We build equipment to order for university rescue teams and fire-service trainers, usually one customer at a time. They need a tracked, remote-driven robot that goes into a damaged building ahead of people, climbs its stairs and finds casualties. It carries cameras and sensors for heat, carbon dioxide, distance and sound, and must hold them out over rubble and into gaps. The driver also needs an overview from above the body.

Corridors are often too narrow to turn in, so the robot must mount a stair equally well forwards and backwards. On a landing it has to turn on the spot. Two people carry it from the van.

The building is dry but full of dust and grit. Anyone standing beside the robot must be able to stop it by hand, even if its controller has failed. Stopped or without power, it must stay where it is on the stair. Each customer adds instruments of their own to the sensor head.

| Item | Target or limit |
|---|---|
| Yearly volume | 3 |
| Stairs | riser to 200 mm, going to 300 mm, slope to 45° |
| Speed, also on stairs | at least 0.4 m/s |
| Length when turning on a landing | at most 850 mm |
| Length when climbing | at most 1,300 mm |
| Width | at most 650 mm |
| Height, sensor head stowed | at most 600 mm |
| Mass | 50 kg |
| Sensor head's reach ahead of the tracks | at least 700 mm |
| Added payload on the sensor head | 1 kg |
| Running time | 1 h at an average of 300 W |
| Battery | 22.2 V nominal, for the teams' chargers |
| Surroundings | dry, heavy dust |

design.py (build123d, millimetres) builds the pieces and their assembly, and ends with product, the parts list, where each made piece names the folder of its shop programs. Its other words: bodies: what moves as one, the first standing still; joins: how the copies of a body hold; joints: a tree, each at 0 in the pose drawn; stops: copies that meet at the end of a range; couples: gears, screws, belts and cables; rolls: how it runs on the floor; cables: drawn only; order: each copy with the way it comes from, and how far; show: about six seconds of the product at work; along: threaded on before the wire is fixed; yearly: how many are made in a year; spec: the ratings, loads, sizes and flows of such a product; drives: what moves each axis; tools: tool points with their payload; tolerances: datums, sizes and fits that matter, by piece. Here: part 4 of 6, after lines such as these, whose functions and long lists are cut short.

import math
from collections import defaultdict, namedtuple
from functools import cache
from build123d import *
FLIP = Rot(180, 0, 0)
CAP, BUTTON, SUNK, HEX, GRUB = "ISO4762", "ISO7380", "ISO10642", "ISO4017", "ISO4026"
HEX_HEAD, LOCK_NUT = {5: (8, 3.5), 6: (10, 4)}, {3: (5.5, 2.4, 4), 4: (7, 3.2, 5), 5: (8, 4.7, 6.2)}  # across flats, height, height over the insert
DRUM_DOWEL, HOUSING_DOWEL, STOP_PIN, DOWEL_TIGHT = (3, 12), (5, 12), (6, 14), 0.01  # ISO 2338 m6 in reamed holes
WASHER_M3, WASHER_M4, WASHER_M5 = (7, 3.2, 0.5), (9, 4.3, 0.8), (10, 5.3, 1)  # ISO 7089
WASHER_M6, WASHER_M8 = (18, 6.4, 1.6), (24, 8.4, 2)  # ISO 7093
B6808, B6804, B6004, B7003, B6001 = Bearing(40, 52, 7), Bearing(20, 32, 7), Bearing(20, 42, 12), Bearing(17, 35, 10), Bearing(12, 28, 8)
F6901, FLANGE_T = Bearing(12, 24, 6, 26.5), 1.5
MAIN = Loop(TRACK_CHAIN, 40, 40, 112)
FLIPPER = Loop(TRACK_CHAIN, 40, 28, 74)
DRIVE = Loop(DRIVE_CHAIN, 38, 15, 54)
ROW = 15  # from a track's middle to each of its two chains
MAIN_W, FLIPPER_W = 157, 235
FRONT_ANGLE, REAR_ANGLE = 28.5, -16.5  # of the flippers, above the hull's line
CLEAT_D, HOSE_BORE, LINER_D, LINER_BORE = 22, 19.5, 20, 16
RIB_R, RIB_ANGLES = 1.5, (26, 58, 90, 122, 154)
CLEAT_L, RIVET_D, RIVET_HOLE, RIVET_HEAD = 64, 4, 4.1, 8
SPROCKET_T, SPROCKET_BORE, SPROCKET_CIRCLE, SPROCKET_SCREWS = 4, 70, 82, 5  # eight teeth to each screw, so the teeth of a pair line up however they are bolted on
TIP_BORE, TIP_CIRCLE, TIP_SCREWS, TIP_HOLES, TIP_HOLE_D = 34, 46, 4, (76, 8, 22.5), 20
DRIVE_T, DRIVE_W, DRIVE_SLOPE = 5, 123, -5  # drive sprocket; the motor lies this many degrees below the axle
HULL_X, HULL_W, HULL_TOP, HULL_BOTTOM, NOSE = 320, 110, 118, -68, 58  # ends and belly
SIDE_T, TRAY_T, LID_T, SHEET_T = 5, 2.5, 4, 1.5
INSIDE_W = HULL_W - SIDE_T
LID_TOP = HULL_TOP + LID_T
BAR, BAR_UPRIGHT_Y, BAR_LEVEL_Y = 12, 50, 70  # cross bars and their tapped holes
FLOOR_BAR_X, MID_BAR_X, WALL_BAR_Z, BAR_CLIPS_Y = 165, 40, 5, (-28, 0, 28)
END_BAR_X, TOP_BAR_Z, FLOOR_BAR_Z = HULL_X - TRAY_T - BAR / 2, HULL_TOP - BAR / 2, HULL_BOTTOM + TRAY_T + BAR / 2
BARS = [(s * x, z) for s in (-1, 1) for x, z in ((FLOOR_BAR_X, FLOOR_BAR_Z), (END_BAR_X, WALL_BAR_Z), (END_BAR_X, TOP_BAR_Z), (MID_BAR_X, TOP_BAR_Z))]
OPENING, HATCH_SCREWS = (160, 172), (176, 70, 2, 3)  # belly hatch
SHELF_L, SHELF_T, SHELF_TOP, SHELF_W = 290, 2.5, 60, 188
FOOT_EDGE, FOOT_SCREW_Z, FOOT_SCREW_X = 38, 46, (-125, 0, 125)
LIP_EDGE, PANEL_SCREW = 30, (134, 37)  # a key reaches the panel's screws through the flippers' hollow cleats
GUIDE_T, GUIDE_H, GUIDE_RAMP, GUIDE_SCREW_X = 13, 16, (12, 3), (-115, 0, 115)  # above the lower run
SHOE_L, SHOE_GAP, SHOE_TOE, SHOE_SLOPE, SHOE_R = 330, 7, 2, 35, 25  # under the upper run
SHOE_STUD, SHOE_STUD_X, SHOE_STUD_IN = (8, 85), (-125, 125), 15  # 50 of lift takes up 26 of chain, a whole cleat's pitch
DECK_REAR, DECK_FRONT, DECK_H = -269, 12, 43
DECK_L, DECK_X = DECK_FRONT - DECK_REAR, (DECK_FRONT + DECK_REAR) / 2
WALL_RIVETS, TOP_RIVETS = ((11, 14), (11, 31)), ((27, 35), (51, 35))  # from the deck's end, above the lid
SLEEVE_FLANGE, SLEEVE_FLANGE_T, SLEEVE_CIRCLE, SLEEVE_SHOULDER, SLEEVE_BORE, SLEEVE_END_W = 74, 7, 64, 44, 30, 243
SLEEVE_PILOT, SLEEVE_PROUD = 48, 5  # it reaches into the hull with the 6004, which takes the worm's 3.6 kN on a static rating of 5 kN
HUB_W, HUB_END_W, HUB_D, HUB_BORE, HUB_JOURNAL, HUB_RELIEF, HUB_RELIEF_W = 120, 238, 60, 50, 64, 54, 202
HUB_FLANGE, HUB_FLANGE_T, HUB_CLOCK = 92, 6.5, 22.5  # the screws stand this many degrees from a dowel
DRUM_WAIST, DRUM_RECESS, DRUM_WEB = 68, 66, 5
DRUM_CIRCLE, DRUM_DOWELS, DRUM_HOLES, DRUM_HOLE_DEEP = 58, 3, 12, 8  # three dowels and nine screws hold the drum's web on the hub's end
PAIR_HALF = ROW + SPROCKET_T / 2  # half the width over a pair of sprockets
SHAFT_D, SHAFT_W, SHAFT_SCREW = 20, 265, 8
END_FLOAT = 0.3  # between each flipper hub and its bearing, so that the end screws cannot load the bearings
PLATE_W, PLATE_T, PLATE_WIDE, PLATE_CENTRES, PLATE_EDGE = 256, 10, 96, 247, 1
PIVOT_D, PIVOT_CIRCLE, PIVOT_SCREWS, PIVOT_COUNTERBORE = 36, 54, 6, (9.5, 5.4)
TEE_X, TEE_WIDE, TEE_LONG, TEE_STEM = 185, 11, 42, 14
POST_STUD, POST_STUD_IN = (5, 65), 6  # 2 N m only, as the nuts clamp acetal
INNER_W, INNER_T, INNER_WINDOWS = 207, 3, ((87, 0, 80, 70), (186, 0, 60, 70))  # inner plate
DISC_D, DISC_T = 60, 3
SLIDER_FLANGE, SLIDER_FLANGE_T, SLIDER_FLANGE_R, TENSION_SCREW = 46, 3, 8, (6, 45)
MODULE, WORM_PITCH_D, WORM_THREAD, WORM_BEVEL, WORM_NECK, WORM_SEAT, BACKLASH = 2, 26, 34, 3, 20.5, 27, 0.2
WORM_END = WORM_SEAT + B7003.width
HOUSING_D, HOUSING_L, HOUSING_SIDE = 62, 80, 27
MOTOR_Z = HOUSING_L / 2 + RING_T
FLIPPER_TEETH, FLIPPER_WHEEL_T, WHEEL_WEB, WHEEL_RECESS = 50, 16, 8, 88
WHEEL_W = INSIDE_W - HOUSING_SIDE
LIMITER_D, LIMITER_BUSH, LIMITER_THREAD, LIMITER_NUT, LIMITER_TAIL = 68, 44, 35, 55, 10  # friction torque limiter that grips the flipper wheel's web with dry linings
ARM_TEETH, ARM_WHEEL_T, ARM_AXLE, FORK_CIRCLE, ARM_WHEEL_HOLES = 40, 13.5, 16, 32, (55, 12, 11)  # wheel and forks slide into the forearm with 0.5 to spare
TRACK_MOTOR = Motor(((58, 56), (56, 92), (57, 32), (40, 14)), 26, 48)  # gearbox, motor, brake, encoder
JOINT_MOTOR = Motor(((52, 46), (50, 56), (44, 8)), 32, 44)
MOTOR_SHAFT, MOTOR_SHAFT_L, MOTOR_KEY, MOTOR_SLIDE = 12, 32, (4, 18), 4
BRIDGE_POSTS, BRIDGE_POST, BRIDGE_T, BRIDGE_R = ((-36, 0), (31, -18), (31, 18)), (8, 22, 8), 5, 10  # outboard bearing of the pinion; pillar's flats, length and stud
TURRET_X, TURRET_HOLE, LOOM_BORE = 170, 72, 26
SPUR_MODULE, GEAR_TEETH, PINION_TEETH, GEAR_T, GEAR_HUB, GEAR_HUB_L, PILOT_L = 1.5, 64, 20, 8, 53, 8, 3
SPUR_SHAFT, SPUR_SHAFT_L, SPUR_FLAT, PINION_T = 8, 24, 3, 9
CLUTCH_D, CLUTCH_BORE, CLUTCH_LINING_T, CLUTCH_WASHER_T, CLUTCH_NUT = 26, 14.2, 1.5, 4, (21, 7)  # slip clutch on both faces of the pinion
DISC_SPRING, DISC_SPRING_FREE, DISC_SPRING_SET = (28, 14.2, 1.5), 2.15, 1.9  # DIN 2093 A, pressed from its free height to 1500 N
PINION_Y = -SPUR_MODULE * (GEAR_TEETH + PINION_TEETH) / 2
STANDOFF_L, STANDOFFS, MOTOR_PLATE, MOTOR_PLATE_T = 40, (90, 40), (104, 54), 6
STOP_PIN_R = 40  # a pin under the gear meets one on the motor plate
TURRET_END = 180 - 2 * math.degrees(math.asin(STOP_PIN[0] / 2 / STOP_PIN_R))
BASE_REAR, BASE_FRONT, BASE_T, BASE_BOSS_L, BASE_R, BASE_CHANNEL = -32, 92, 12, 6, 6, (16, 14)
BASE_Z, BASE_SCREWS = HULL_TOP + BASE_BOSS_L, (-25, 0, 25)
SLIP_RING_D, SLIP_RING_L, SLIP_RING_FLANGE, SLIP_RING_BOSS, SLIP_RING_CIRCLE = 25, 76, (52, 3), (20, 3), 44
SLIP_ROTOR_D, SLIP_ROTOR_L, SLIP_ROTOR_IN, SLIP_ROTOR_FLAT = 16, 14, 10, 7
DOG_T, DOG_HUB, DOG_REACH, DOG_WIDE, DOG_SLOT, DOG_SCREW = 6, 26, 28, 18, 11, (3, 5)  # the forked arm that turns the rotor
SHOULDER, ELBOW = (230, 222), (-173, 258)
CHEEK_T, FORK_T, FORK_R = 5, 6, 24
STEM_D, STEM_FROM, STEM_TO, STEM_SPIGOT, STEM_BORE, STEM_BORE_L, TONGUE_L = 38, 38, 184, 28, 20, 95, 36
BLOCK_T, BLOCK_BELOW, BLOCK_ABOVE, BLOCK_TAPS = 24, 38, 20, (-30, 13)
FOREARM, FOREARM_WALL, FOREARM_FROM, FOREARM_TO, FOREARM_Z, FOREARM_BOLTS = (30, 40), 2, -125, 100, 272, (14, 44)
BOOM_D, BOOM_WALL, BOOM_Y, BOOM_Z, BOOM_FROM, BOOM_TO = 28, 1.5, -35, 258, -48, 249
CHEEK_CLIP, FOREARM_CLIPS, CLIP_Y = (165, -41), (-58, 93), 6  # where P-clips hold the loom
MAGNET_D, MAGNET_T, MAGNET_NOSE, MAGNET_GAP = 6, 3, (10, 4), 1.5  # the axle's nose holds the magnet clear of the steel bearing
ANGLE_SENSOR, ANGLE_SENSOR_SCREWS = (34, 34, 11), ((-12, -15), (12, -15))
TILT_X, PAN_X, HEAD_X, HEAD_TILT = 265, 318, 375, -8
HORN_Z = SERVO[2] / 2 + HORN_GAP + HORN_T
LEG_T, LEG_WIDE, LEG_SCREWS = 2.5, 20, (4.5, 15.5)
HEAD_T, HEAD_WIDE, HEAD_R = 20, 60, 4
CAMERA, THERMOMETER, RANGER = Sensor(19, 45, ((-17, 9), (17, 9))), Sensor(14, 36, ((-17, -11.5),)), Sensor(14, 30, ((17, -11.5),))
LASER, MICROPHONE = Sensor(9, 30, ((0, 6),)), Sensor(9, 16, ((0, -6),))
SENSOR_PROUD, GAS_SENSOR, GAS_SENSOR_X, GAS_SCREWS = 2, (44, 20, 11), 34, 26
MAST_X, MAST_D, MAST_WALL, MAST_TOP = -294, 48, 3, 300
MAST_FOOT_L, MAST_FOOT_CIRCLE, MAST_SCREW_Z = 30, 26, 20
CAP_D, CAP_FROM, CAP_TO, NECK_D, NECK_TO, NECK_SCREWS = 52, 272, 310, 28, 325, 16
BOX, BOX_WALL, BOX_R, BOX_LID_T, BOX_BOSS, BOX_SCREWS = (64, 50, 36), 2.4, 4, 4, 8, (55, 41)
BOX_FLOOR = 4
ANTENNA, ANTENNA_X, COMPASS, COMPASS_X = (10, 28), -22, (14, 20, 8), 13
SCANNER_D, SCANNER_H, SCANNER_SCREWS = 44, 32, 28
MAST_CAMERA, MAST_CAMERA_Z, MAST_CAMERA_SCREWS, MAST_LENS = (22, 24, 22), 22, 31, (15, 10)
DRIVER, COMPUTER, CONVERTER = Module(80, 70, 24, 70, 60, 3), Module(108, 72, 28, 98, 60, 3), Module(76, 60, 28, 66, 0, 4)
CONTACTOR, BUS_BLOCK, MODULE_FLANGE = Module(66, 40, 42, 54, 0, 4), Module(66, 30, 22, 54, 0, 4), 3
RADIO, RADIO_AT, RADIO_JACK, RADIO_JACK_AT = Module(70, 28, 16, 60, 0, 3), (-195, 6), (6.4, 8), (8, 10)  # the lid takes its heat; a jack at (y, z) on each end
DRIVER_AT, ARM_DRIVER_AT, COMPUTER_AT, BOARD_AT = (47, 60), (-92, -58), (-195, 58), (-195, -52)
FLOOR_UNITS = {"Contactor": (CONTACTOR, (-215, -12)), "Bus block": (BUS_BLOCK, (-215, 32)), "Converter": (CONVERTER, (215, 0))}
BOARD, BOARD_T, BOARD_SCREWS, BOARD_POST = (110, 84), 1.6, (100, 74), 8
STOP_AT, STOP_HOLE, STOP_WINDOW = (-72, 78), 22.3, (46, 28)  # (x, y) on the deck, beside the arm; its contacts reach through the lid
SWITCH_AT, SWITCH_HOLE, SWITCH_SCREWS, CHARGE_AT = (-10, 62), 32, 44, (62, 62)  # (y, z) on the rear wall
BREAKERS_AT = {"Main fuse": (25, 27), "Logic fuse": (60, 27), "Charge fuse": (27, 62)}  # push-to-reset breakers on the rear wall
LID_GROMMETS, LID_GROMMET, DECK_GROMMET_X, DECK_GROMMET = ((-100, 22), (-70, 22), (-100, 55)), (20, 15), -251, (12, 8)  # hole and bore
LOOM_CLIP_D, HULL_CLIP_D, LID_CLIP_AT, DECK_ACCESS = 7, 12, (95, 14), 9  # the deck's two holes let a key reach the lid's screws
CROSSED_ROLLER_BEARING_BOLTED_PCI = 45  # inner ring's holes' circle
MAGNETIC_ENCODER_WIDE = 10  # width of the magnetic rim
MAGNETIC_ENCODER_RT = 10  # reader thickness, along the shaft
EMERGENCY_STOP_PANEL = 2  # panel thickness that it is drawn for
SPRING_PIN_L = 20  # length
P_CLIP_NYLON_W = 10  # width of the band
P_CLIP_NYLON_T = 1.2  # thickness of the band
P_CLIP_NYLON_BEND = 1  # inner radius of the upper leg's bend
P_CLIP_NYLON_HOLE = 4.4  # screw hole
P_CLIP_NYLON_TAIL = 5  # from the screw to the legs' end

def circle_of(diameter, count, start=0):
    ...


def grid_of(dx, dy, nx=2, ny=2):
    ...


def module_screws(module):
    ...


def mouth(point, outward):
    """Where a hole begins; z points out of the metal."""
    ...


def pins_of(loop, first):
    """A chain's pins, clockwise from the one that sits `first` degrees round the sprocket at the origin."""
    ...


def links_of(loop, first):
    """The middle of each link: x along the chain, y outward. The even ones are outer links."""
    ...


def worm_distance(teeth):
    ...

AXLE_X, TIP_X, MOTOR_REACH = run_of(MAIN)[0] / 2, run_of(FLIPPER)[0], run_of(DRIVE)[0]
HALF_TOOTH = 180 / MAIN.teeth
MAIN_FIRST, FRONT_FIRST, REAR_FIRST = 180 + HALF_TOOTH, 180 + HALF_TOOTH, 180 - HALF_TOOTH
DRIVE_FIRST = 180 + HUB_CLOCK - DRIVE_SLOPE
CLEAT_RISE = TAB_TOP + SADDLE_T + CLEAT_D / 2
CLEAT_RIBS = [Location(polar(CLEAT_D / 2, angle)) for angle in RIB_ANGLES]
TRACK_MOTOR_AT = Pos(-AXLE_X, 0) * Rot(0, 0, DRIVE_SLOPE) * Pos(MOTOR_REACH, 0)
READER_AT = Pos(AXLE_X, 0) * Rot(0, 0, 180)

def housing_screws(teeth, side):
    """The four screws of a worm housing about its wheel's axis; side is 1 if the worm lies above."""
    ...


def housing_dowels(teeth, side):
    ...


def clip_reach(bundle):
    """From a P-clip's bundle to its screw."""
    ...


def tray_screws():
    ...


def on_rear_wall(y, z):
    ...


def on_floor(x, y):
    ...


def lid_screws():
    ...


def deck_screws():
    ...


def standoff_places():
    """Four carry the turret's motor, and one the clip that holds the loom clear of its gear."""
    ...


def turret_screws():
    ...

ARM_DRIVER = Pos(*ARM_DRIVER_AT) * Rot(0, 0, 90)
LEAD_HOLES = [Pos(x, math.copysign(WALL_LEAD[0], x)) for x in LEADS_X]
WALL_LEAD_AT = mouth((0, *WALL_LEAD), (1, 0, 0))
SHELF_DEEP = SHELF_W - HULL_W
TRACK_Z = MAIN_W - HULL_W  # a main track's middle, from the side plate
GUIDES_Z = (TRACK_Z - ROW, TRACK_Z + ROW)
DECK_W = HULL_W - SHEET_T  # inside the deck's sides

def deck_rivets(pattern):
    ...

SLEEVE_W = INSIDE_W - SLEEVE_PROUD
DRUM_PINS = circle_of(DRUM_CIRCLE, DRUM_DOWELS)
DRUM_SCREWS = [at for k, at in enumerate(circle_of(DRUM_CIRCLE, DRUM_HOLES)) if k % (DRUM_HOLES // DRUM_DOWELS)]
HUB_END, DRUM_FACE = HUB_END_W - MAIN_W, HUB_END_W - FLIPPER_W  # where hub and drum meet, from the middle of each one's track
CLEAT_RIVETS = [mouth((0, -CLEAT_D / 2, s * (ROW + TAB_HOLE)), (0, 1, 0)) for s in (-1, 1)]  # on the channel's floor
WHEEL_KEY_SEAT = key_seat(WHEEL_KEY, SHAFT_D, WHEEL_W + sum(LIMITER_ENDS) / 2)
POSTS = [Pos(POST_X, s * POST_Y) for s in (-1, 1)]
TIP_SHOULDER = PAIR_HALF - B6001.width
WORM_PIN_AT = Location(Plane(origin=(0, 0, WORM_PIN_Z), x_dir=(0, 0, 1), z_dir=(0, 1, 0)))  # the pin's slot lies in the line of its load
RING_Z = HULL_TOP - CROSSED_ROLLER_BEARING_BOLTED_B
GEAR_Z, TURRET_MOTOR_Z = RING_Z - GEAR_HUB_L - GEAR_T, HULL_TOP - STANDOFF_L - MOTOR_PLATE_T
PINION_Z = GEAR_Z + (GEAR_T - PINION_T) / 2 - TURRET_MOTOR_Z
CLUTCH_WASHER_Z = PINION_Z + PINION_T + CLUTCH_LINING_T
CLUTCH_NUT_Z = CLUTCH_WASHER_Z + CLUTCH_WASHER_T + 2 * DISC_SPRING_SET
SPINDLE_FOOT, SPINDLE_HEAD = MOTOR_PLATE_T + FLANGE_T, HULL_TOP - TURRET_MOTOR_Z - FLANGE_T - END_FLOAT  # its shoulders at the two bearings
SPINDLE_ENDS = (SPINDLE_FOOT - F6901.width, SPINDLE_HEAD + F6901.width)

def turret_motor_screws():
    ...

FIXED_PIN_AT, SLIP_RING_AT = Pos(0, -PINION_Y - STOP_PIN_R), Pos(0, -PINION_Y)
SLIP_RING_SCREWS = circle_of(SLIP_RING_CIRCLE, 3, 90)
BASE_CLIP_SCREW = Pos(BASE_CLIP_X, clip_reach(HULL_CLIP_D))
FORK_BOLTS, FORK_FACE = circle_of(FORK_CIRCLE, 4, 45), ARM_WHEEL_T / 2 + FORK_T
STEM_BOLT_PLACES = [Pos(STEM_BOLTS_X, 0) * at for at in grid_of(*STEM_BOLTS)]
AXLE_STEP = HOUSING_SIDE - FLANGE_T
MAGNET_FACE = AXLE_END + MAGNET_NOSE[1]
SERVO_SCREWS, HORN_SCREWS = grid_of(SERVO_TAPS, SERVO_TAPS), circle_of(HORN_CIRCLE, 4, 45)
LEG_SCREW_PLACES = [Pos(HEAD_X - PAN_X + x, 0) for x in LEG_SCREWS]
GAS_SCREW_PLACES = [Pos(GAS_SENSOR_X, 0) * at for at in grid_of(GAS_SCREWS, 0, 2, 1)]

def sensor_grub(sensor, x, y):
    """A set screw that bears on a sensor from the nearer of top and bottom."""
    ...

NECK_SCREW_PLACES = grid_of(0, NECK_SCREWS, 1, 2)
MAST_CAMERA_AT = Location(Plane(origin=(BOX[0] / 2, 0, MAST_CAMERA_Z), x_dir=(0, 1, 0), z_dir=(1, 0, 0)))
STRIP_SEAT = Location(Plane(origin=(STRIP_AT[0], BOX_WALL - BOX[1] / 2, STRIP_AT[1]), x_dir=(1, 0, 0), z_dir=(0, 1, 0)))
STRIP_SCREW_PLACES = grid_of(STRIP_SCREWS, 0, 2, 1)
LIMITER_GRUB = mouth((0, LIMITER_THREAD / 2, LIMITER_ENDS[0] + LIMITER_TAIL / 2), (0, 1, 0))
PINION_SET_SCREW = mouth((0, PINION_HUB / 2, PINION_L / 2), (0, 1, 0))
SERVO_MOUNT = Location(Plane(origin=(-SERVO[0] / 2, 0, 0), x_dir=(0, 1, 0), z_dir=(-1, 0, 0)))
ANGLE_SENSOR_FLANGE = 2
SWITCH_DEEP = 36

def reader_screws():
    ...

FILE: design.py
@cache
def make_p_clip_nylon_band(bundle):
    end = clip_reach(bundle) + P_CLIP_NYLON_TAIL
    r, b = bundle / 2 + P_CLIP_NYLON_T / 2, P_CLIP_NYLON_BEND + P_CLIP_NYLON_T / 2  # to the middle of the band: the loop, the upper leg's bend
    zl, zu = r + P_CLIP_NYLON_T / 2, 1.5 * P_CLIP_NYLON_T + 0.2
    fall = math.asin((zl - zu - b) / (r + b))
    xb = (r + b) * math.cos(fall)
    deg = math.degrees(fall)
    with BuildPart() as band:
        with BuildLine(Plane.XZ) as path:
            Line((end, P_CLIP_NYLON_T / 2), (0, P_CLIP_NYLON_T / 2))
            CenterArc((0, zl), r, -90, -270 - deg)
            CenterArc((xb, zu + b), b, 180 - deg, 90 + deg)
            Line((xb, zu), (end, zu))
        with BuildSketch(Plane(origin=(end, 0, P_CLIP_NYLON_T / 2), x_dir=(0, 1, 0), z_dir=(-1, 0, 0))):
            Rectangle(P_CLIP_NYLON_W, P_CLIP_NYLON_T)
        sweep(path=path.line)
        with Locations((clip_reach(bundle), 0)):
            Cylinder(P_CLIP_NYLON_HOLE / 2, 10, mode=Mode.SUBTRACT)
        fillet(band.edges().filter_by(Axis.Z).group_by(Axis.X)[-1], 0.4 * P_CLIP_NYLON_W)  # the legs' rounded ends
    return band.part


# ---------------------------------------------------------------- Stance and frames

def cleats_of(loop, first):
    return [link * Pos(0, CLEAT_RISE) for link in links_of(loop, first)[::2]]


def stance():
    """On a level floor the robot rests on ribs of its cleats: at the tips of its rear flippers and under its front axle."""

    def ribs(frame, loop, first):
        return [(frame * cleat * rib).position for cleat in cleats_of(loop, first) for rib in CLEAT_RIBS]

    rear = ribs(Pos(-AXLE_X, 0) * Rot(0, 0, 180 - REAR_ANGLE), FLIPPER, REAR_FIRST)
    front = ribs(Pos(AXLE_X, 0) * Rot(0, 0, FRONT_ANGLE), FLIPPER, FRONT_FIRST) + [p for p in ribs(Pos(-AXLE_X, 0), MAIN, MAIN_FIRST) if p.X > 0]
    lean = max(min(math.atan2(q.Y - p.Y, q.X - p.X) for q in front) for p in rear)
    lowest = min(p.Y * math.cos(lean) - p.X * math.sin(lean) for p in rear)
    return Pos(0, 0, RIB_R - lowest) * Rot(0, math.degrees(lean), 0)


HULL = stance()
RIGHT = HULL * Rot(90, 0, 0)  # each side's frame: x along the hull, y up, z outward; the motor and the worm lie toward -x
LEFT = HULL * Rot(0, 0, 180) * Rot(90, 0, 0)
TURRET = HULL * Pos(TURRET_X, 0, 0)
SHOULDER_AXIS, ELBOW_AXIS = RIGHT * Pos(*SHOULDER), RIGHT * Pos(*ELBOW)
TILT_AXIS = RIGHT * Pos(TILT_X, BOOM_Z, -BOOM_Y)
WRIST = TILT_AXIS * Rot(0, 0, HEAD_TILT)
PAN_AXIS = WRIST * Pos(PAN_X - TILT_X, 0) * Rot(-90, 0, 0)
SENSOR_BLOCK = PAN_AXIS * Location(Plane.YZ.offset(HEAD_X - PAN_X))


def lift(z):
    return Pos(0, 0, z)


def spot(frame, *point):
    return (frame * Pos(*point)).position if point else frame.position


def way(frame, direction=(0, 0, 1)):
    return spot(frame, *direction) - frame.position


FORWARD, LEFTWARD, UPWARD = way(HULL, (1, 0, 0)), way(HULL, (0, 1, 0)), way(HULL)


# ---------------------------------------------------------------- Assembly

places, members = defaultdict(list), defaultdict(list)
joins, joints, stops, couples, drives, wheels = [], [], [], [], [], []
SCREW_NAMES = {CAP: "Cap screw", BUTTON: "Button screw", SUNK: "Sunk screw", HEX: "Hex bolt", GRUB: "Set screw"}
screws_used = {}


def place(piece, at, body):
    places[piece].append(at)
    members[body].append(f"{piece}-{len(places[piece])}")
    return members[body][-1]


def body_of(copy):
    return next(body for body, copies in members.items() if copy in copies)


def hinge(name, on, at, axis, **more):
    """Each moving body has the name of its joint."""
    joints.append({"name": name, "type": "hinge", "on": on, "moves": name, "at": list(at.position), "axis": list(axis), **more})


class Bench:
    """One group's steps of assembly; pieces belong to `body` unless another is named."""

    def __init__(self, name, body):
        self.name, self.body, self.steps = name, body, []

    def step(self, copies, toward=None, travel=20):
        self.steps.append({"put": copies, "from": list(toward), "travel": travel} if self.steps else {"put": copies})
        return copies

    def put(self, piece, at, toward=None, travel=20, body=None):
        return self.put_all(piece, [at], toward, travel, body)[0]

    def put_all(self, piece, spots, toward=None, travel=20, body=None):
        return self.step([place(piece, at, body or self.body) for at in spots], toward or way(spots[0]), travel)

    def screw(self, standard, size, length, frame, spots=(Pos(),), body=None, inside=0):
        piece = f"{SCREW_NAMES[standard]} M{size}x{length}"
        screws_used[piece] = f"{standard} M{size}x{length}"
        reach = length + inside + (10 if standard == GRUB else 2)
        return self.put_all(piece, [frame * at for at in spots], travel=reach, body=body)

    def bolt(self, frame, spots, grip, length, standard=BUTTON):
        """M4 screws with nuts, where the sheet is too thin for a thread."""
        self.screw(standard, 4, length, frame, spots)
        self.put_all("Nut M4", [frame * at * lift(-grip) * FLIP for at in spots], travel=8)

    def bearing(self, size, at, toward, travel, inner_body, outer_body):
        return self.step([place(f"Bearing {size} inner ring", at, inner_body), place(f"Bearing {size} outer ring", at, outer_body)], toward, travel)

    def unit(self, parts, toward=None, travel=20):
        return self.step([place(*part) for part in parts], toward, travel)

    def take(self, group, toward=None, travel=20):
        self.steps.append({"group": group.name, "steps": group.steps})
        first = len(self.steps) == 1
        self.steps.append({"put": ["@" + group.name]} if first else {"put": ["@" + group.name], "from": list(toward), "travel": travel})

    def close(self, name):
        self.steps.append({"put": [name], "in_place": "wound"})  # a chain is laid round open and closed with its connecting link
        return name

    def dowel(self, face, spots, plate, housing):
        pins = self.put_all("Housing dowel", [face * lift(-HOUSING_DOWEL[1]) * at for at in spots], body=body_of(plate))
        press(*[(pin, piece) for pin in pins for piece in (plate, housing)])

    def clip(self, piece, bundle, spots, length, body=None):
        self.put_all(piece, spots, body=body)
        seats = [at * clip_screw(bundle) for at in spots]
        self.put_all("Washer M4", seats, body=body)
        self.screw(BUTTON, 4, length, Pos(), [at * lift(WASHER_M4[2]) for at in seats], body)

    def module(self, piece, module, at, length):
        self.put(piece, at, travel=module.height + 5)
        self.screw(BUTTON, module.screw, length, at * lift(MODULE_FLANGE), module_screws(module))


CLIP_LEGS = 2 * P_CLIP_NYLON_T + 0.2


def clip_screw(bundle):
    return Pos(clip_reach(bundle), 0, CLIP_LEGS)


def press(*pairs):
    # Bearings' inner rings stand here too: they are h6 or j6 push fits on their shafts, drawn line to line
    joins.extend([a, b, "press"] for a, b in pairs)


def worm_drive(joint, carrier, wheel, wheel_at, teeth, side, motor_way, joint_axis, motor):
    """A housing with its worm, bearings and gearmotor; side is 1 if the worm lies above the wheel, a tooth of which points at it."""
    centre, toward_wheel = wheel_at.position + UPWARD * side * worm_distance(teeth), UPWARD * -side
    frame = Location(Plane(origin=centre, x_dir=toward_wheel, z_dir=motor_way))
    rotor = f"{joint} worm"
    shaft = Bench(f"{joint} worm shaft", rotor)
    worm = shaft.put("Worm", frame)
    rings = [shaft.bearing("7003", frame * turn * lift(WORM_SEAT), way(frame * turn), 15, rotor, carrier) for turn in (Pos(), FLIP)]
    drive = Bench(f"{joint} drive", carrier)
    housing = drive.put("Worm housing", frame)
    drive.take(shaft, motor_way, HOUSING_L + 5)
    for turn in (Pos(), FLIP):
        drive.put("Worm shim", frame * turn * lift(WORM_END))
        drive.put("Worm ring", frame * turn * lift(HOUSING_L / 2))
    face = frame * lift(MOTOR_Z) * FLIP
    by = drive.unit([(motor, face, carrier), (motor + " shaft", face, rotor)], motor_way, MOTOR_SHAFT_L + 5)
    drive.screw(CAP, 5, 95, frame * FLIP * lift(MOTOR_Z), circle_of(JOINT_MOTOR.circle, 4, 45))
    pin = drive.put("Worm pin", frame * WORM_PIN_AT * lift(SPRING_PIN_L / 2), travel=HOUSING_SIDE + SPRING_PIN_L, body=rotor)
    press((pin, worm), (pin, by[1]), *[pair for inner, outer in rings for pair in ((inner, worm), (outer, housing))])
    hinge(rotor, carrier, frame, motor_way)
    couples.append({"follows": rotor, "drive": joint, "ratio": -teeth * round(joint_axis.dot(way(frame, (0, 1, 0)))), "between": [worm, wheel]})
    return drive, by, housing


def pinion_bridge(bench, motor, shaft):
    posts, face, rotor = [Pos(*at) for at in BRIDGE_POSTS], motor * lift(HULL_W + BRIDGE_POST[1]), body_of(shaft)
    bench.put_all("Bridge post", [motor * lift(HULL_W) * at for at in posts])
    bridge = Bench(f"bridge of the {rotor}", "hull")
    plate = bridge.put("Pinion bridge", face)
    inner, outer = bridge.bearing("F6901", face * lift(-FLANGE_T), -way(face), 10, rotor, "hull")
    press((outer, plate))
    # The inner ring slides on, so that no pressing force goes through the gearbox; medium-strength retaining compound keeps it from creeping
    joins.append([inner, shaft, "glue"])
    bench.take(bridge, way(face), 15)
    bench.put_all("Washer M5", [face * lift(BRIDGE_T) * at for at in posts])
    bench.screw(BUTTON, 5, 12, face * lift(BRIDGE_T + WASHER_M5[2]), posts)


def tension_shoe(shelf, at):
    # It stands at its lowest, under a new chain, and is listed as fixed
    up, shoe, length = way(at, (0, 1, 0)), Bench(f"shoe of the {shelf.name}", "hull"), SHOE_STUD[1]
    studs = [at * mouth((x, SHELF_TOP, TRACK_Z), (0, 1, 0)) for x in SHOE_STUD_X]
    shoe.put("Tension shoe", at * Pos(0, SHELF_TOP + SHOE_GAP, TRACK_Z))
    shoe.put_all("Shoe stud", [stud * lift(SHOE_GAP + SHOE_STUD_IN) for stud in studs], -up)
    shoe.put_all("Nut M8", studs, -up, length)
    shelf.take(shoe, up, length)
    shelf.put_all("Nut M8", [stud * lift(-SHELF_T) * FLIP for stud in studs], travel=length)


def track_guides(shelf, at):
    shelf.put_all("Track guide", [at * Pos(0, SHELF_TOP, TRACK_Z) * Rot(0, turn, 0) for turn in (0, 180)], way(at, (0, 1, 0)))
    shelf.screw(BUTTON, 4, 12, at, [mouth((x, SHELF_TOP - SHELF_T, z), (0, -1, 0)) for x in GUIDE_SCREW_X for z in GUIDES_Z])


Side = namedtuple("Side", "bench plate sleeves races pinion")


def hull_side(name, side):
    """A side plate with its sleeves, track motor, shelves, driver and encoder reader."""
    bench, out = Bench(f"{name} side", "hull"), way(side)
    plate = bench.put("Side plate", side * lift(INSIDE_W))
    sleeves, races = [], []
    for x, shaft in zip((-AXLE_X, AXLE_X), SHAFTS_OF[name]):
        axle, sleeve = side * Pos(x, 0), Bench(f"{name} sleeve of the {shaft}", "hull")
        sleeves.append(sleeve.put("Sleeve", axle * lift(HULL_W)))
        for size, w, toward in (("6004", SLEEVE_W, -out), ("6804", SLEEVE_END_W - B6804.width, out)):
            inner, outer = sleeve.bearing(size, axle * lift(w), toward, 15, shaft, "hull")
            press((outer, sleeves[-1]))
            races.append((inner, shaft))
        bench.take(sleeve, out, 15)
        bench.screw(SUNK, 5, 12, axle * lift(INSIDE_W) * FLIP, circle_of(SLEEVE_CIRCLE, 6))
    motor, rotor = side * TRACK_MOTOR_AT, f"{name} track motor"
    seat = min(pins_of(DRIVE, DRIVE_FIRST), key=lambda pin: -pin.X) - Vector(MOTOR_REACH, 0)
    spin = motor * Rot(0, 0, math.degrees(math.atan2(seat.Y, seat.X)))
    by = bench.unit([("Track motor", motor * lift(INSIDE_W), "hull"), ("Track motor shaft", spin * lift(INSIDE_W), rotor)], -out, MOTOR_SHAFT_L + 5)
    bolts = circle_of(TRACK_MOTOR.circle, 4, 45)
    bench.put_all("Washer M5", [motor * lift(HULL_W) * at for at in bolts])
    # A spanner reaches these behind the pinion. The motor's slide, which tensions the chain, is listed as fixed
    bench.screw(HEX, 5, 16, motor * lift(HULL_W + WASHER_M5[2]), bolts)
    hub_in = spin * lift(DRIVE_W) * FLIP
    pinion = bench.put("Drive pinion", hub_in, out, MOTOR_SHAFT_L, rotor)
    bench.screw(GRUB, 5, 10, hub_in * PINION_SET_SCREW, body=rotor)
    pinion_bridge(bench, motor, by[1])
    hinge(rotor, "hull", motor, LEFTWARD)
    drives.append({"joint": f"{name} track", "by": by, "rated": 26, "peak": 60, "speed": 378, "brake": True})
    for level, turn, runners in (("upper", 0, tension_shoe), ("lower", 180, track_guides)):
        at, shelf = side * lift(HULL_W) * Rot(0, 0, turn), Bench(f"{name} {level} shelf", "hull")
        channel = shelf.put("Track shelf", at)
        nuts = shelf.put_all("Clinch nut", [at * Pos(x, FOOT_SCREW_Z, SHELF_T) for x in FOOT_SCREW_X], travel=10)
        nuts = nuts + shelf.put_all("Clinch nut", [at * Pos(s * PANEL_SCREW[0], PANEL_SCREW[1], SHELF_DEEP - SHELF_T) * FLIP for s in (-1, 1)], travel=10)
        press(*[(nut, channel) for nut in nuts])
        runners(shelf, at)
        bench.take(shelf, way(at, (0, 1, 0)), 90)
        bench.screw(BUTTON, 4, 10, at * lift(-SIDE_T), [Pos(x, FOOT_SCREW_Z) * FLIP for x in FOOT_SCREW_X])
    bench.module("Motor driver", DRIVER, driver_on(side), 8)
    reader = reader_on(side)
    bench.put_all("Reader spacer", [reader * lift(-SLEEVE_PROUD) * at for at in reader_screws()])
    bench.put("Encoder reader", reader)
    bench.screw(CAP, 3, 16, reader * lift(MAGNETIC_ENCODER_RT - 3.2), reader_screws())
    return Side(bench, plate, sleeves, races, pinion)


def driver_on(side):
    return side * Pos(*DRIVER_AT, INSIDE_W) * FLIP


def reader_on(side):
    return side * READER_AT * lift(SLEEVE_W) * FLIP

def flipper_shaft(body, axle, angle):
    """The cross shaft with its worm wheel at +z and its encoder ring at -z."""
    at = axle * Rot(0, 0, angle)
    bench, limiter, seat = Bench(f"shaft of the {body}", body), Bench(f"limiter of the {body}", body), at * lift(WHEEL_W)
    hub = limiter.put("Limiter hub", seat)
    wheel = limiter.put("Flipper wheel", axle * lift(WHEEL_W) * Rot(0, 0, 90), -way(at), 45)
    nut = limiter.put("Limiter nut", seat, -way(at), 35)  # 8.5 kN on dry linings slips at 170 N m, so that a landing spares teeth, key and shaft
    press(*[(limiter.put("Limiter seal", seat * turn * lift(WHEEL_WEB / 2), travel=35), half) for turn, half in ((Pos(), hub), (FLIP, nut))])
    shaft = bench.put("Flipper shaft", at)
    bench.put("Wheel key", at * Location(WHEEL_KEY_SEAT))
    bench.take(limiter, way(at), SHAFT_W - WHEEL_W + 40)
    bench.screw(GRUB, 5, 6, seat * LIMITER_GRUB * lift(6 - (LIMITER_THREAD - SHAFT_D) / 2))
    ring = at * lift(0.5 - SLEEVE_W)
    bench.put("Encoder ring", ring, -way(at), SHAFT_W - SLEEVE_W + 25)
    for outward in ((1, 0, 0), (0, 1, 0)):
        bench.screw(GRUB, 4, 6, ring * mouth(Vector(outward) * (SHAFT_D / 2 + 6) + Vector(0, 0, MAGNETIC_ENCODER_WIDE + 4), outward))
    return bench, shaft, wheel


def sprocket_pair(bench, piece, middle, circle, count, inner_screws=True):
    """Two sprockets on their seats, outer one first."""
    pair = []
    for turn in (Pos(), FLIP):
        at = middle * turn * lift(ROW - SPROCKET_T / 2)
        pair.append(bench.put(piece, at, travel=75))
        if inner_screws or turn is not FLIP:
            bench.screw(SUNK, 4, 10, at * lift(SPROCKET_T), circle_of(circle, count))
    return pair


def drum_turn(angle):
    """The drum may sit on its dowels in any of three ways: this one has turned a seat under a roller of a flipper at this angle."""
    return Rot(0, 0, next(turn for turn in range(0, 360, 360 // DRUM_DOWELS) if (turn - angle - HALF_TOOTH) % (2 * HALF_TOOTH) == 0))


def main_hub(robot, body, axle, sleeve, driven):
    bench, out, middle = Bench(f"hub of the {body}", body), way(axle), axle * lift(MAIN_W)
    hub = bench.put("Main hub", middle)
    for w, toward in ((HUB_W, -out), (HUB_END_W - B6808.width, out)):
        inner, outer = bench.bearing("6808", axle * lift(w), toward, 12, "hull", body)
        press((outer, hub), (inner, sleeve))
    sprockets = sprocket_pair(bench, "Track sprocket", middle * Rot(0, 0, HUB_CLOCK), SPROCKET_CIRCLE, SPROCKET_SCREWS, not driven)
    if driven:
        inward = axle * Rot(0, 0, HUB_CLOCK) * lift(DRIVE_W + DRIVE_T / 2) * FLIP
        bench.put("Drive spacer", inward * FLIP, -out, 25)
        sprockets.append(bench.put("Drive sprocket", inward))
        bench.screw(SUNK, 4, 30, inward * lift(DRIVE_T), circle_of(SPROCKET_CIRCLE, SPROCKET_SCREWS))
    press(*[(pin, hub) for pin in bench.put_all("Drum dowel", [middle * lift(HUB_END + DRUM_WEB - DRUM_DOWEL[1]) * at for at in DRUM_PINS])])
    robot.take(bench, out, SLEEVE_END_W - HUB_W + 10)
    joins.append([robot.put("Circlip", axle * lift(HUB_END_W), travel=10), sleeve, "snap"])
    hinge(body, "hull", axle, LEFTWARD)
    return sprockets


def track(robot, name, body, chain, middle, loop, first):
    """Two chains with a cleat across each pair of tabs, riveted on the bench over a mandrel in the liner; gives the outer and the inner chain."""
    bench = Bench(f"{name} belt", body)  # chains and cleats circulate, but are listed with the body that they run round
    strands = bench.put_all(chain, [middle * turn * lift(ROW) for turn in (Pos(), FLIP)])
    cleats = [middle * at for at in cleats_of(loop, first)]
    _, hoses, liners = (bench.put_all(piece, cleats, travel=CLEAT_L + 10) for piece in ("Cleat saddle", "Cleat hose", "Cleat liner"))
    press(*zip(hoses, liners))
    for cleat in cleats:
        rivets = [place("Cleat rivet", cleat * at, body) for at in CLEAT_RIVETS]
        bench.steps.append({"put": rivets, "path": [list(way(cleat, (0, LINER_BORE / 2, 0))), list(way(cleat, (0, 0, CLEAT_L + 10)))]})
        joins.extend([rivet, strand, "stake"] for rivet, strand in zip(rivets, reversed(strands)))
    robot.steps.append({"group": bench.name, "steps": bench.steps})
    robot.close("@" + bench.name)
    return strands


def flipper(robot, name, body, hub_body, axle, angle, chain, first):
    arm, out, tip_body = axle * Rot(0, 0, angle), way(axle), f"{name} tip"
    tip, plate = arm * Pos(TIP_X, 0), arm * lift(PLATE_W)
    drum, seat = Bench(f"{name} drum", hub_body), axle * lift(FLIPPER_W) * drum_turn(angle)
    drum.put("Flipper drum", seat)
    driving = sprocket_pair(drum, "Track sprocket", seat, SPROCKET_CIRCLE, SPROCKET_SCREWS)

    idler, middle = Bench(f"{name} idler", tip_body), tip * lift(FLIPPER_W) * Rot(0, 0, 180 / FLIPPER.far_teeth)
    tip_drum = idler.put("Tip drum", middle)
    tip_axle = idler.put("Tip axle", tip * lift(FLIPPER_W), travel=50, body=body)
    for turn in (Pos(), FLIP):
        inner, outer = idler.bearing("6001", middle * turn * lift(TIP_SHOULDER), way(middle * turn), 30, body, tip_body)
        press((outer, tip_drum), (inner, tip_axle))
    driven = sprocket_pair(idler, "Tip sprocket", middle, TIP_CIRCLE, TIP_SCREWS)

    slider = Bench(f"{name} slider", body)  # it is set between TIP_IN and TIP_OUT by its screw and then clamped by the discs; listed as fixed
    slider.put("Tip slider", tip * lift(PLATE_W))
    head = Location(Plane(origin=(TEE_X + HEX_HEAD[6][1], 0, PLATE_T / 2), x_dir=(0, 1, 0), z_dir=(-1, 0, 0)))
    slider.screw(HEX, *TENSION_SCREW, plate * head)

    inside = Bench(f"{name} inner plate", body)
    holder = inside.put("Inner plate", arm * lift(INNER_W))
    joins.append([inside.put("Flipper bush", arm * lift(INNER_W + INNER_T)), holder, "snap"])

    bench = Bench(f"{name} flipper", body)
    bench.put("Flipper plate", plate)
    bench.put("Flipper hub", plate, -out)
    bench.screw(CAP, 5, 12, plate * lift(PLATE_T - PIVOT_COUNTERBORE[1]), circle_of(PIVOT_CIRCLE, PIVOT_SCREWS, 30))
    bench.take(slider, -out, 20)
    bench.take(idler, -out, 25)
    bench.put_all("Flipper stud", [plate * lift(POST_STUD_IN) * at for at in POSTS], -out)
    for spacer, w in (("Short spacer", FLIPPER_W + PAIR_HALF), ("Long spacer", FLIPPER_W - PAIR_HALF + SPROCKET_T)):
        bench.put_all(spacer, [arm * lift(w) * at for at in POSTS], -out, POST_STUD[1])
        bench.put("Flipper guide", arm * lift(w - SPROCKET_T), -out, POST_STUD[1])
    bench.put_all("Middle spacer", [arm * lift(INNER_W + INNER_T) * at for at in POSTS], -out, 25)
    bench.put("Tip spacer", tip * lift(INNER_W + INNER_T), -out)

    def tip_disc(on, face):
        on.put("Tip disc", face, body=body)
        on.put("Large washer M6", face * lift(DISC_T), body=body)
        on.screw(HEX, 6, 16, face * lift(DISC_T + WASHER_M6[2]), body=body)

    tip_disc(bench, tip * lift(PLATE_W + PLATE_T))
    for group in (inside, drum):
        robot.take(group, out, SHAFT_W - INNER_W + 10)
    robot.screw(CAP, 3, 12, seat * lift(DRUM_FACE + DRUM_WEB), DRUM_SCREWS, hub_body)
    robot.take(bench, out, POST_STUD[1] + 10)
    robot.put_all("Nut M5", [arm * lift(INNER_W) * FLIP * at for at in POSTS], travel=15, body=body)
    tip_disc(robot, tip * lift(INNER_W) * FLIP)
    robot.put("Large washer M8", arm * lift(SHAFT_W), body=body)
    robot.screw(BUTTON, SHAFT_SCREW, 16, arm * lift(SHAFT_W + WASHER_M8[2]), body=body)
    hinge(tip_body, body, tip, LEFTWARD)
    for strand, near, far in zip(track(robot, name, body, chain, arm * lift(FLIPPER_W), FLIPPER, first), driving, driven):
        couples.append({"follows": tip_body, "drive": hub_body, "between": [far, near], "belt": strand})


def breaker_on(at):
    return HULL * on_rear_wall(*at) * lift(-TRAY_T)


def hull_clip(screw):
    """A clip for leads that run along the hull, by the place of its screw."""
    return HULL * screw * Rot(0, 0, -90) * Pos(-clip_reach(HULL_CLIP_D), 0)


FLOOR_CLIPS = [hull_clip(Pos(x, y, FLOOR_BAR_Z + BAR / 2)) for x, y in (*[(-FLOOR_BAR_X, y) for y in BAR_CLIPS_Y], (FLOOR_BAR_X, 0))]
LID_CLIP = hull_clip(Pos(*LID_CLIP_AT, HULL_TOP - STANDOFF_L) * FLIP)
TURRET_CLIP = hull_clip(Pos(TURRET_X, 0, BASE_Z + BASE_T + CLIP_LEGS) * BASE_CLIP_SCREW * FLIP)


def tray(robot):
    bench = Bench("tray", "hull")
    pan = bench.put("Tray", HULL)
    press(*[(nut, pan) for nut in bench.put_all("Clinch nut", [HULL * on_floor(0, 0) * at for at in grid_of(*HATCH_SCREWS)], travel=10)])
    for piece, (module, at) in FLOOR_UNITS.items():
        bench.put(piece, HULL * on_floor(*at), travel=module.height + 5)
        bench.bolt(HULL * on_floor(*at) * lift(-TRAY_T) * FLIP, module_screws(module), TRAY_T + MODULE_FLANGE, 12)
    robot.take(bench, -UPWARD, HULL_TOP - HULL_BOTTOM + 10)
    for first in (0, 4, 8):
        robot.screw(BUTTON, 4, 12, HULL, tray_screws()[first:first + 4])
    robot.clip("Hull clip", HULL_CLIP_D, FLOOR_CLIPS, 10)
    for piece, nut, at in (*[(piece, "Fuse nut", at) for piece, at in BREAKERS_AT.items()], ("Charge socket", "Charge nut", CHARGE_AT)):
        robot.steps.append({"put": [place(piece, breaker_on(at), "hull")], "path": [list(FORWARD * 28), list(UPWARD * 110)]})
        robot.put(nut, breaker_on(at) * lift(TRAY_T))
    switch = HULL * on_rear_wall(*SWITCH_AT)  # the knob's turn is not listed as a joint
    robot.unit([("Main switch", switch, "hull"), ("Main switch knob", switch * lift(MODULE_FLANGE), "hull")], -FORWARD, SWITCH_DEEP + 15)
    robot.bolt(switch * lift(MODULE_FLANGE), circle_of(SWITCH_SCREWS, 2), TRAY_T + MODULE_FLANGE, 12)
    robot.steps[-1] = {"put": robot.steps[-1]["put"], "path": [list(FORWARD * (SWITCH_DEEP + 15)), list(UPWARD * 100)]}


def chassis(robot):
    right, left = sides = hull_side("right", RIGHT), hull_side("left", LEFT)
    robot.take(right.bench)
    robot.put_all("Cross bar", [RIGHT * Pos(*at) for at in BARS], LEFTWARD)
    robot.screw(BUTTON, 5, 16, RIGHT * lift(HULL_W), [Pos(*at) for at in BARS])
    shafts = {}
    for body, side, rise in (("rear flippers", RIGHT, REAR_ANGLE), ("front flippers", LEFT, FRONT_ANGLE)):
        bench, *shafts[body] = flipper_shaft(body, side * Pos(-AXLE_X, 0), 180 - rise)
        robot.take(bench, LEFTWARD, SHAFT_W - SLEEVE_W + 10)
    robot.take(left.bench, LEFTWARD, 2 * INSIDE_W + 10)
    robot.screw(BUTTON, 5, 16, LEFT * lift(HULL_W), [Pos(*at) for at in BARS])
    press(*[(ring, shafts[body][0]) for ring, body in right.races + left.races])
    for body, side, plate, axis in zip(shafts, (RIGHT, LEFT), (right.plate, left.plate), (LEFTWARD, -LEFTWARD)):
        axle = side * Pos(-AXLE_X, 0)
        hinge(body, "hull", axle, axis)
        drive, by, housing = worm_drive(body, "hull", shafts[body][1], axle * lift(WHEEL_W), FLIPPER_TEETH, 1, way(side, (1, 0, 0)), axis, "Flipper motor")
        robot.take(drive, UPWARD, 100)
        robot.dowel(axle * lift(HULL_W), housing_dowels(FLIPPER_TEETH, 1), plate, housing)
        robot.screw(BUTTON, 5, 16, axle * lift(HULL_W), housing_screws(FLIPPER_TEETH, 1))
        drives.append({"joint": body, "by": by, "rated": 80, "peak": 160, "speed": 13})
    tray(robot)

    for name, (_, _, sleeves, _, pinion), side in zip(SHAFTS_OF, sides, (RIGHT, LEFT)):
        hubs = (f"{name} track", f"{name} idler")
        driving, idling = [main_hub(robot, body, side * Pos(x, 0), sleeve, x < 0) for body, x, sleeve in zip(hubs, (-AXLE_X, AXLE_X), sleeves)]
        chain = robot.close(place("Drive chain", side * Pos(-AXLE_X, 0, DRIVE_W) * Rot(0, 0, DRIVE_SLOPE), "hull"))
        couples.append({"follows": f"{name} track motor", "drive": hubs[0], "between": [pinion, driving[2]], "belt": chain})
        wheels.append([hubs[0], driving[0]])
        robot.put("Side panel", side * lift(SHELF_W), travel=90)
        robot.screw(BUTTON, 4, 8, side * lift(SHELF_W + SHEET_T), grid_of(2 * PANEL_SCREW[0], 2 * PANEL_SCREW[1]))
        for strand, near, far in zip(track(robot, name, "hull", "Main chain", side * Pos(-AXLE_X, 0, MAIN_W), MAIN, MAIN_FIRST), driving, idling):
            couples.append({"follows": hubs[1], "drive": hubs[0], "between": [far, near], "belt": strand})
        for body, hub, x in zip(SHAFTS_OF[name], hubs, (-AXLE_X, AXLE_X)):
            end, rise, first = ("front", FRONT_ANGLE, FRONT_FIRST) if body == "front flippers" else ("rear", REAR_ANGLE, REAR_FIRST)
            flipper(robot, f"{name} {end}", body, hub, side * Pos(x, 0), rise if x > 0 else 180 - rise, f"{end.capitalize()} chain", first)


MAST = HULL * Pos(MAST_X, 0, 0)
MAST_BOX = MAST * lift(NECK_TO)


def mast():
    bench, box, top = Bench("mast", "hull"), MAST_BOX, Bench("mast lid", "hull")
    joins.append([bench.put("Mast tube", MAST * lift(LID_TOP)), bench.put("Mast cap", MAST * lift(CAP_FROM), travel=40), "glue"])
    case = bench.put("Mast box", box)
    bench.screw(BUTTON, 4, 12, box * lift(BOX_FLOOR), NECK_SCREW_PLACES)
    for piece, x in (("Antenna", ANTENNA_X), ("Compass", COMPASS_X)):
        joins.append([bench.put(piece, box * Pos(x, 0, BOX_FLOOR), travel=40), case, "glue"])  # on foam tape
    bench.put("Terminal strip", box * STRIP_SEAT, UPWARD, 40)
    bench.screw(BUTTON, 3, 8, box * STRIP_SEAT * lift(-BOX_WALL) * FLIP, STRIP_SCREW_PLACES)
    bench.put("Mast camera", box * MAST_CAMERA_AT)
    bench.put_all("Tapping screw", [box * MAST_CAMERA_AT * lift(2) * at for at in circle_of(MAST_CAMERA_SCREWS, 2)], travel=35)
    top.put("Mast lid", box * lift(BOX[2]))
    top.put("Laser scanner", box * lift(BOX[2] + BOX_LID_T))
    top.screw(BUTTON, 3, 8, box * lift(BOX[2]) * FLIP, grid_of(0, SCANNER_SCREWS, 1, 2))
    bench.take(top, UPWARD)
    bench.put_all("Long tapping screw", [box * lift(BOX[2] + BOX_LID_T) * at for at in grid_of(*BOX_SCREWS)])
    return bench


DECK_WALLS = [HULL * Pos(DECK_X, 0, LID_TOP) * Rot(0, 0, turn) * Pos(DECK_L / 2, 0) for turn in (0, 180)]
STOP_BUTTON_AT = HULL * Pos(*STOP_AT, LID_TOP + DECK_H) * Rot(0, 0, 90)


def deck():
    bench, at = Bench("deck", "hull"), HULL * Pos(DECK_X, 0, LID_TOP)
    top = bench.put("Deck top", at)
    joins.append([bench.put("Deck grommet", at * Pos(DECK_GROMMET_X - DECK_X, 0, DECK_H)), top, "snap"])
    bench.unit([("Stop button body", STOP_BUTTON_AT, "hull"), ("Stop button head", STOP_BUTTON_AT, "hull")], UPWARD)  # its stroke is not listed as a joint
    bench.put("Stop button nut", STOP_BUTTON_AT * lift(EMERGENCY_STOP_PANEL - SHEET_T), -UPWARD)
    bench.put("Stop button contacts", STOP_BUTTON_AT, -UPWARD)
    for wall, end in zip(bench.put_all("Deck wall", DECK_WALLS, -UPWARD), DECK_WALLS):
        joins.append([bench.put("Deck grommet", end * WALL_LEAD_AT), wall, "snap"])
    for turn in (0, 180):
        side = at * Rot(0, 0, turn) * Rot(90, 0, 0) * lift(DECK_W)
        bench.put("Deck side", side)
        bench.put_all("Deck rivet", [side * Pos(x, z, SHEET_T) for x, z in deck_rivets(WALL_RIVETS + TOP_RIVETS)])
    return bench


TURRET_MOTOR = TURRET * Pos(0, PINION_Y, TURRET_MOTOR_Z)
SPINDLE = TURRET_MOTOR * Rot(0, 0, 180 / PINION_TEETH)
SLIP_RING = TURRET_MOTOR * SLIP_RING_AT
CONTROL_BOARD = HULL * Pos(*BOARD_AT, LID_TOP + BOARD_POST)


def turret_clutch():
    """The nut is drawn up until the pinion slips at 10.5 N m, the motor's peak: a knock on the arm then turns the turret, and it is homed again."""
    bench, springs = Bench("turret clutch", "turret pinion"), SPINDLE * lift(CLUTCH_NUT_Z - DISC_SPRING_SET)
    spindle = bench.put("Turret spindle", SPINDLE)
    _, pinion, *_ = [bench.put(piece, at, UPWARD, SPINDLE_ENDS[1]) for piece, at in (
        ("Clutch lining", SPINDLE * lift(PINION_Z - CLUTCH_LINING_T)), ("Turret pinion", SPINDLE * lift(PINION_Z)), ("Clutch lining", SPINDLE * lift(PINION_Z + PINION_T)),
        ("Clutch washer", SPINDLE * lift(CLUTCH_WASHER_Z)), ("Disc spring", springs * FLIP), ("Disc spring", springs), ("Clutch nut", SPINDLE * lift(CLUTCH_NUT_Z)))]
    return bench, spindle, pinion


def lid(robot):
    bench, top, under = Bench("lid", "hull"), HULL * lift(LID_TOP), HULL * lift(HULL_TOP)
    plate = bench.put("Lid", under)
    bench.unit([("Turret bearing outer ring", TURRET * lift(RING_Z), "hull"), ("Turret bearing inner ring", TURRET * lift(RING_Z), "turret")], -UPWARD)
    bench.screw(SUNK, 4, 25, top, turret_screws())
    bench.put_all("Nut M4", [HULL * lift(RING_Z) * at * FLIP for at in turret_screws()], travel=10)
    bench.put_all("Standoff", [under * lift(-STANDOFF_L) * at for at in standoff_places()], -UPWARD)
    bench.screw(SUNK, 4, 12, top, standoff_places())
    bench.clip("Hull clip", HULL_CLIP_D, [LID_CLIP], 10)
    clutch, spindle, pinion = turret_clutch()
    inner, outer = bench.bearing("F6901", SPINDLE * lift(SPINDLE_HEAD + END_FLOAT), -UPWARD, 10, "turret pinion", "hull")
    press((outer, plate), (inner, spindle))
    bench.take(clutch, -UPWARD, 30)
    wheel = Bench("turret gear", "turret")
    gear = wheel.put("Turret gear", TURRET * lift(GEAR_Z))
    lug = wheel.put("Stop pin", TURRET * Pos(0, STOP_PIN_R, GEAR_Z + GEAR_T - STOP_PIN[1]), -UPWARD)
    bench.take(wheel, -UPWARD, 30)
    bench.screw(CAP, 4, 25, TURRET * lift(GEAR_Z) * FLIP, circle_of(CROSSED_ROLLER_BEARING_BOLTED_PCI, 4), "turret")

    drive = Bench("turret drive", "hull")
    bracket, stop = drive.put("Motor plate", TURRET_MOTOR), drive.put("Stop pin", TURRET_MOTOR * FIXED_PIN_AT)
    inner, outer = drive.bearing("F6901", SPINDLE * lift(SPINDLE_FOOT) * FLIP, UPWARD, 10, "turret pinion", "hull")
    press((lug, gear), (stop, bracket), (outer, bracket), (inner, spindle))
    by = drive.unit([("Turret motor", TURRET_MOTOR, "hull"), ("Turret motor shaft", SPINDLE, "turret pinion")], -UPWARD, 30)
    drive.screw(BUTTON, 4, 12, TURRET_MOTOR * lift(MOTOR_PLATE_T), turret_motor_screws())
    drive.unit([("Slip ring", SLIP_RING, "hull"), ("Slip ring rotor", SLIP_RING, "turret")], -UPWARD)
    drive.screw(BUTTON, 3, 8, SLIP_RING * lift(-SLIP_RING_FLANGE[1]), [at * FLIP for at in SLIP_RING_SCREWS])
    dog = SLIP_RING * lift(SLIP_ROTOR_L - DOG_T)
    drive.put("Drive dog", dog, body="turret")
    drive.screw(GRUB, *DOG_SCREW, dog * mouth((-SLIP_ROTOR_FLAT - DOG_SCREW[1], 0, DOG_T / 2), (-1, 0, 0)), body="turret")
    bench.take(drive, -UPWARD, 30)
    bench.screw(BUTTON, 4, 12, TURRET_MOTOR * FLIP, grid_of(*STANDOFFS))
    hinge("turret", "hull", TURRET * lift(HULL_TOP), UPWARD, range=[-TURRET_END, TURRET_END], after={"elbow": 60, "shoulder": 20})
    stops.extend({"joint": "turret", "at": s * TURRET_END, "between": [lug, stop]} for s in (-1, 1))  # after power-up it is homed gently against one
    hinge("turret pinion", "hull", TURRET_MOTOR, UPWARD)
    couples.append({"follows": "turret pinion", "drive": "turret", "ratio": -GEAR_TEETH / PINION_TEETH, "between": [pinion, gear]})
    # 6.9 N m x 64/20 x 0.95; the stretched arm with its payload asks 19.5 N m on a 45 degree stair
    drives.append({"joint": "turret", "by": by, "rated": 21, "peak": 32, "speed": 17})

    joins.extend([grommet, plate, "snap"] for grommet in bench.put_all("Lid grommet", [top * Pos(*at) for at in LID_GROMMETS]))
    joins.extend([grommet, plate, "snap"] for grommet in bench.put_all("Lead grommet", [top * at for at in LEAD_HOLES]))
    posts = [Pos(*BOARD_AT) * at for at in grid_of(*BOARD_SCREWS)]
    bench.put_all("Board post", [top * at for at in posts])
    bench.put("Control board", CONTROL_BOARD)
    bench.screw(BUTTON, 3, 6, top * lift(BOARD_POST + BOARD_T), posts)
    bench.module("Computer", COMPUTER, top * Pos(*COMPUTER_AT), 8)
    bench.module("Radio", RADIO, top * Pos(*RADIO_AT), 8)
    bench.module("Motor driver", DRIVER, top * ARM_DRIVER, 8)
    bench.put("Mast foot", MAST * lift(LID_TOP))
    bench.screw(BUTTON, 4, 12, MAST * lift(HULL_TOP) * FLIP, circle_of(MAST_FOOT_CIRCLE, 3))
    robot.take(bench, UPWARD, HULL_TOP - TURRET_MOTOR_Z + SLIP_RING_L + 10)
    robot.screw(BUTTON, 4, 12, top, lid_screws())
    robot.take(deck(), UPWARD, DECK_H + 10)
    robot.screw(BUTTON, 4, 6, top * lift(SHEET_T), deck_screws())
    robot.take(mast(), UPWARD, MAST_FOOT_L + 10)
    robot.screw(BUTTON, 4, 12, MAST * mouth((-MAST_D / 2, 0, LID_TOP + MAST_SCREW_Z), (-1, 0, 0)))


def bolt_through(bench, axis, spots, half, length, body):
    bench.screw(CAP, 5, length, axis * lift(half), spots, body)
    bench.put_all("Nut M5", [axis * lift(-half) * at * FLIP for at in spots], travel=15, body=body)


def pitch_joint(name, carrier, axis, joint_axis, motor_way, motor, rating, span, after):
    """A wheel between two forks on its axle, a worm drive under it and a cheek on each side."""
    bench, label = Bench(name, name), name.capitalize()
    axle = bench.put("Arm axle", axis * FLIP)
    joins.append([bench.put("Magnet", axis * FLIP * lift(MAGNET_FACE - MAGNET_T)), axle, "glue"])
    bench.put(f"{label} fork", axis * lift(-FORK_FACE), -LEFTWARD, 50)
    wheel = bench.put("Arm wheel", axis, travel=45)
    press((wheel, axle))
    bench.put(f"{label} fork", axis * lift(ARM_WHEEL_T / 2), -LEFTWARD, 35)
    bolt_through(bench, axis, FORK_BOLTS, FORK_FACE, 35, name)
    if name == "shoulder":
        stem = bench.put("Arm stem", STEM, -FORWARD, TONGUE_L + 10)
        bolt_through(bench, axis, STEM_BOLT_PLACES, FORK_FACE, 35, name)
        press((stem, bench.put("Elbow block", STEM * Rot(0, 0, -90), -FORWARD, BLOCK_T + 10)))
        bench.screw(BUTTON, 5, 10, STEM * mouth((BLOCK_ABOVE, 0, BLOCK_T / 2), (1, 0, 0)))
    drive, by, housing = worm_drive(name, carrier, wheel, axis, ARM_TEETH, -1, motor_way, joint_axis, motor)
    bench.take(drive, -UPWARD, 30)
    for side, turn, z in (("right", Pos(), HOUSING_SIDE), ("left", Rot(0, 180, 0), -HOUSING_SIDE - CHEEK_T)):
        outward, half = way(axis * turn), Bench(f"{side} cheek of the {name}", carrier)
        plate = half.put(f"{label} cheek", axis * lift(z))
        inner, outer = half.bearing("F6901", axis * turn * lift(AXLE_STEP), -outward, 10, name, carrier)
        press((outer, plate), (inner, axle))
        bench.take(half, outward, 15)
        face = axis * turn * lift(HOUSING_SIDE + CHEEK_T)
        bench.dowel(face, housing_dowels(ARM_TEETH, -1), plate, housing)
        bench.screw(BUTTON, 5, 16, face, housing_screws(ARM_TEETH, -1), carrier)
    sensor = axis * Rot(0, 180, 0) * lift(HOUSING_SIDE + CHEEK_T)
    bench.put("Angle sensor", sensor, body=carrier)
    bench.screw(BUTTON, 3, 6, sensor * lift(ANGLE_SENSOR_FLANGE), [Pos(*at) for at in ANGLE_SENSOR_SCREWS], carrier)
    hinge(name, carrier, axis, joint_axis, range=[0, span], after=after)
    drives.append({"joint": name, "by": by, **rating})
    return bench


def fix_cheeks(robot, axis, feet, body):
    for s, turn in ((1, Pos()), (-1, FLIP)):
        robot.screw(BUTTON, 5, 16, axis * lift(s * (HOUSING_SIDE + CHEEK_T)), [at * turn for at in feet], body)


STEM = HULL * Location(Plane(origin=(STEM_FROM, 0, SHOULDER[1]), x_dir=(0, 0, 1), z_dir=(1, 0, 0)))
SENSORS = {"Camera": CAMERA, "Thermometer": THERMOMETER, "Range sensor": RANGER, "Laser pointer": LASER, "Microphone": MICROPHONE}

HEAD_CLIP = PAN_AXIS * lift(HORN_Z + LEG_T) * GAS_SCREW_PLACES[0] * Rot(0, 0, 90) * Pos(-clip_reach(LOOM_CLIP_D), 0)  # grips the loom's end


def head():
    """Tilt and pan servos and the sensors, on the plug that goes into the boom."""
    eyes, ahead, down = Bench("sensors", "head pan"), way(SENSOR_BLOCK), -way(PAN_AXIS)
    block = eyes.put("Sensor block", SENSOR_BLOCK)
    for piece, sensor in SENSORS.items():
        copies = eyes.put_all(piece, [SENSOR_BLOCK * Pos(*at, HEAD_T + SENSOR_PROUD) for at in sensor.places], travel=sensor.length + 5)
        for copy, at in zip(copies, sensor.places):
            if sensor in (LASER, MICROPHONE):
                joins.append([copy, block, "glue"])
            else:
                eyes.screw(GRUB, 3, 5, SENSOR_BLOCK * sensor_grub(sensor, *at))
    lower, under = Bench("lower leg", "head pan"), PAN_AXIS * lift(-HORN_Z - LEG_T)
    lower.put("Head leg", under)
    lower.put("Gas sensor", under * Pos(GAS_SENSOR_X, 0), down)
    lower.screw(BUTTON, 3, 6, under * lift(LEG_T), GAS_SCREW_PLACES)
    upper, seat = Bench("upper leg", "head pan"), HEAD_CLIP * clip_screw(LOOM_CLIP_D)
    upper.put("Head leg", PAN_AXIS * lift(HORN_Z))
    upper.put("Loom clip", HEAD_CLIP)
    upper.screw(BUTTON, 3, 12, seat * lift(-CLIP_LEGS - LEG_T) * FLIP)
    upper.put("Washer M3", seat)
    upper.put("Nut M3", seat * lift(WASHER_M3[2]))
    eyes.take(upper, -down)
    eyes.take(lower, down)
    for face in (PAN_AXIS * lift(HORN_Z + LEG_T), under * FLIP):
        eyes.screw(BUTTON, 3, 8, face, LEG_SCREW_PLACES)

    wrist = Bench("wrist", "head tilt")
    wrist.put("Wrist yoke", WRIST)
    pan = wrist.unit([("Servo", PAN_AXIS, "head tilt"), ("Servo horn", PAN_AXIS, "head pan")], ahead)
    wrist.screw(BUTTON, 3, 8, PAN_AXIS * SERVO_MOUNT * lift(LEG_T), SERVO_SCREWS)
    wrist.take(eyes, ahead, 30)
    for face in (PAN_AXIS * lift(HORN_Z + LEG_T), under * FLIP):
        wrist.screw(BUTTON, 3, 6, face, HORN_SCREWS, "head pan")

    bench = Bench("head", "elbow")
    bench.put("Wrist plug", PLUG)
    tilt = bench.unit([("Servo", TILT_AXIS, "elbow"), ("Servo horn", WRIST, "head tilt")], FORWARD)
    bench.screw(BUTTON, 3, 8, TILT_AXIS * SERVO_MOUNT * lift(LEG_T), SERVO_SCREWS)
    bench.take(wrist, ahead, 30)
    for turn in (Pos(), FLIP):
        bench.screw(BUTTON, 3, 6, WRIST * turn * lift(HORN_Z + LEG_T), HORN_SCREWS, "head tilt")
    for name, on, at, by, posed in (("head tilt", "elbow", TILT_AXIS, tilt, HEAD_TILT), ("head pan", "head tilt", PAN_AXIS, pan, 0)):
        hinge(name, on, at, way(at), range=[-90 - posed, 90 - posed], after={"elbow": 60})
        drives.append({"joint": name, "by": by, "rated": 1.8, "peak": 5.4, "speed": 60})
    return bench


PLUG = HULL * Location(Plane(origin=(BOOM_TO, BOOM_Y, BOOM_Z), x_dir=(0, 0, 1), z_dir=(1, 0, 0)))


CLIPS = [HULL * Location(Plane(origin=(ELBOW[0] + CHEEK_CLIP[0], HOUSING_SIDE + CHEEK_T, ELBOW[1] + CHEEK_CLIP[1]), x_dir=(0, 0, -1), z_dir=(0, 1, 0))),
         *[HULL * Pos(x, CLIP_Y, FOREARM_Z + FOREARM[1] / 2) * Rot(0, 0, -90) for x in FOREARM_CLIPS]]
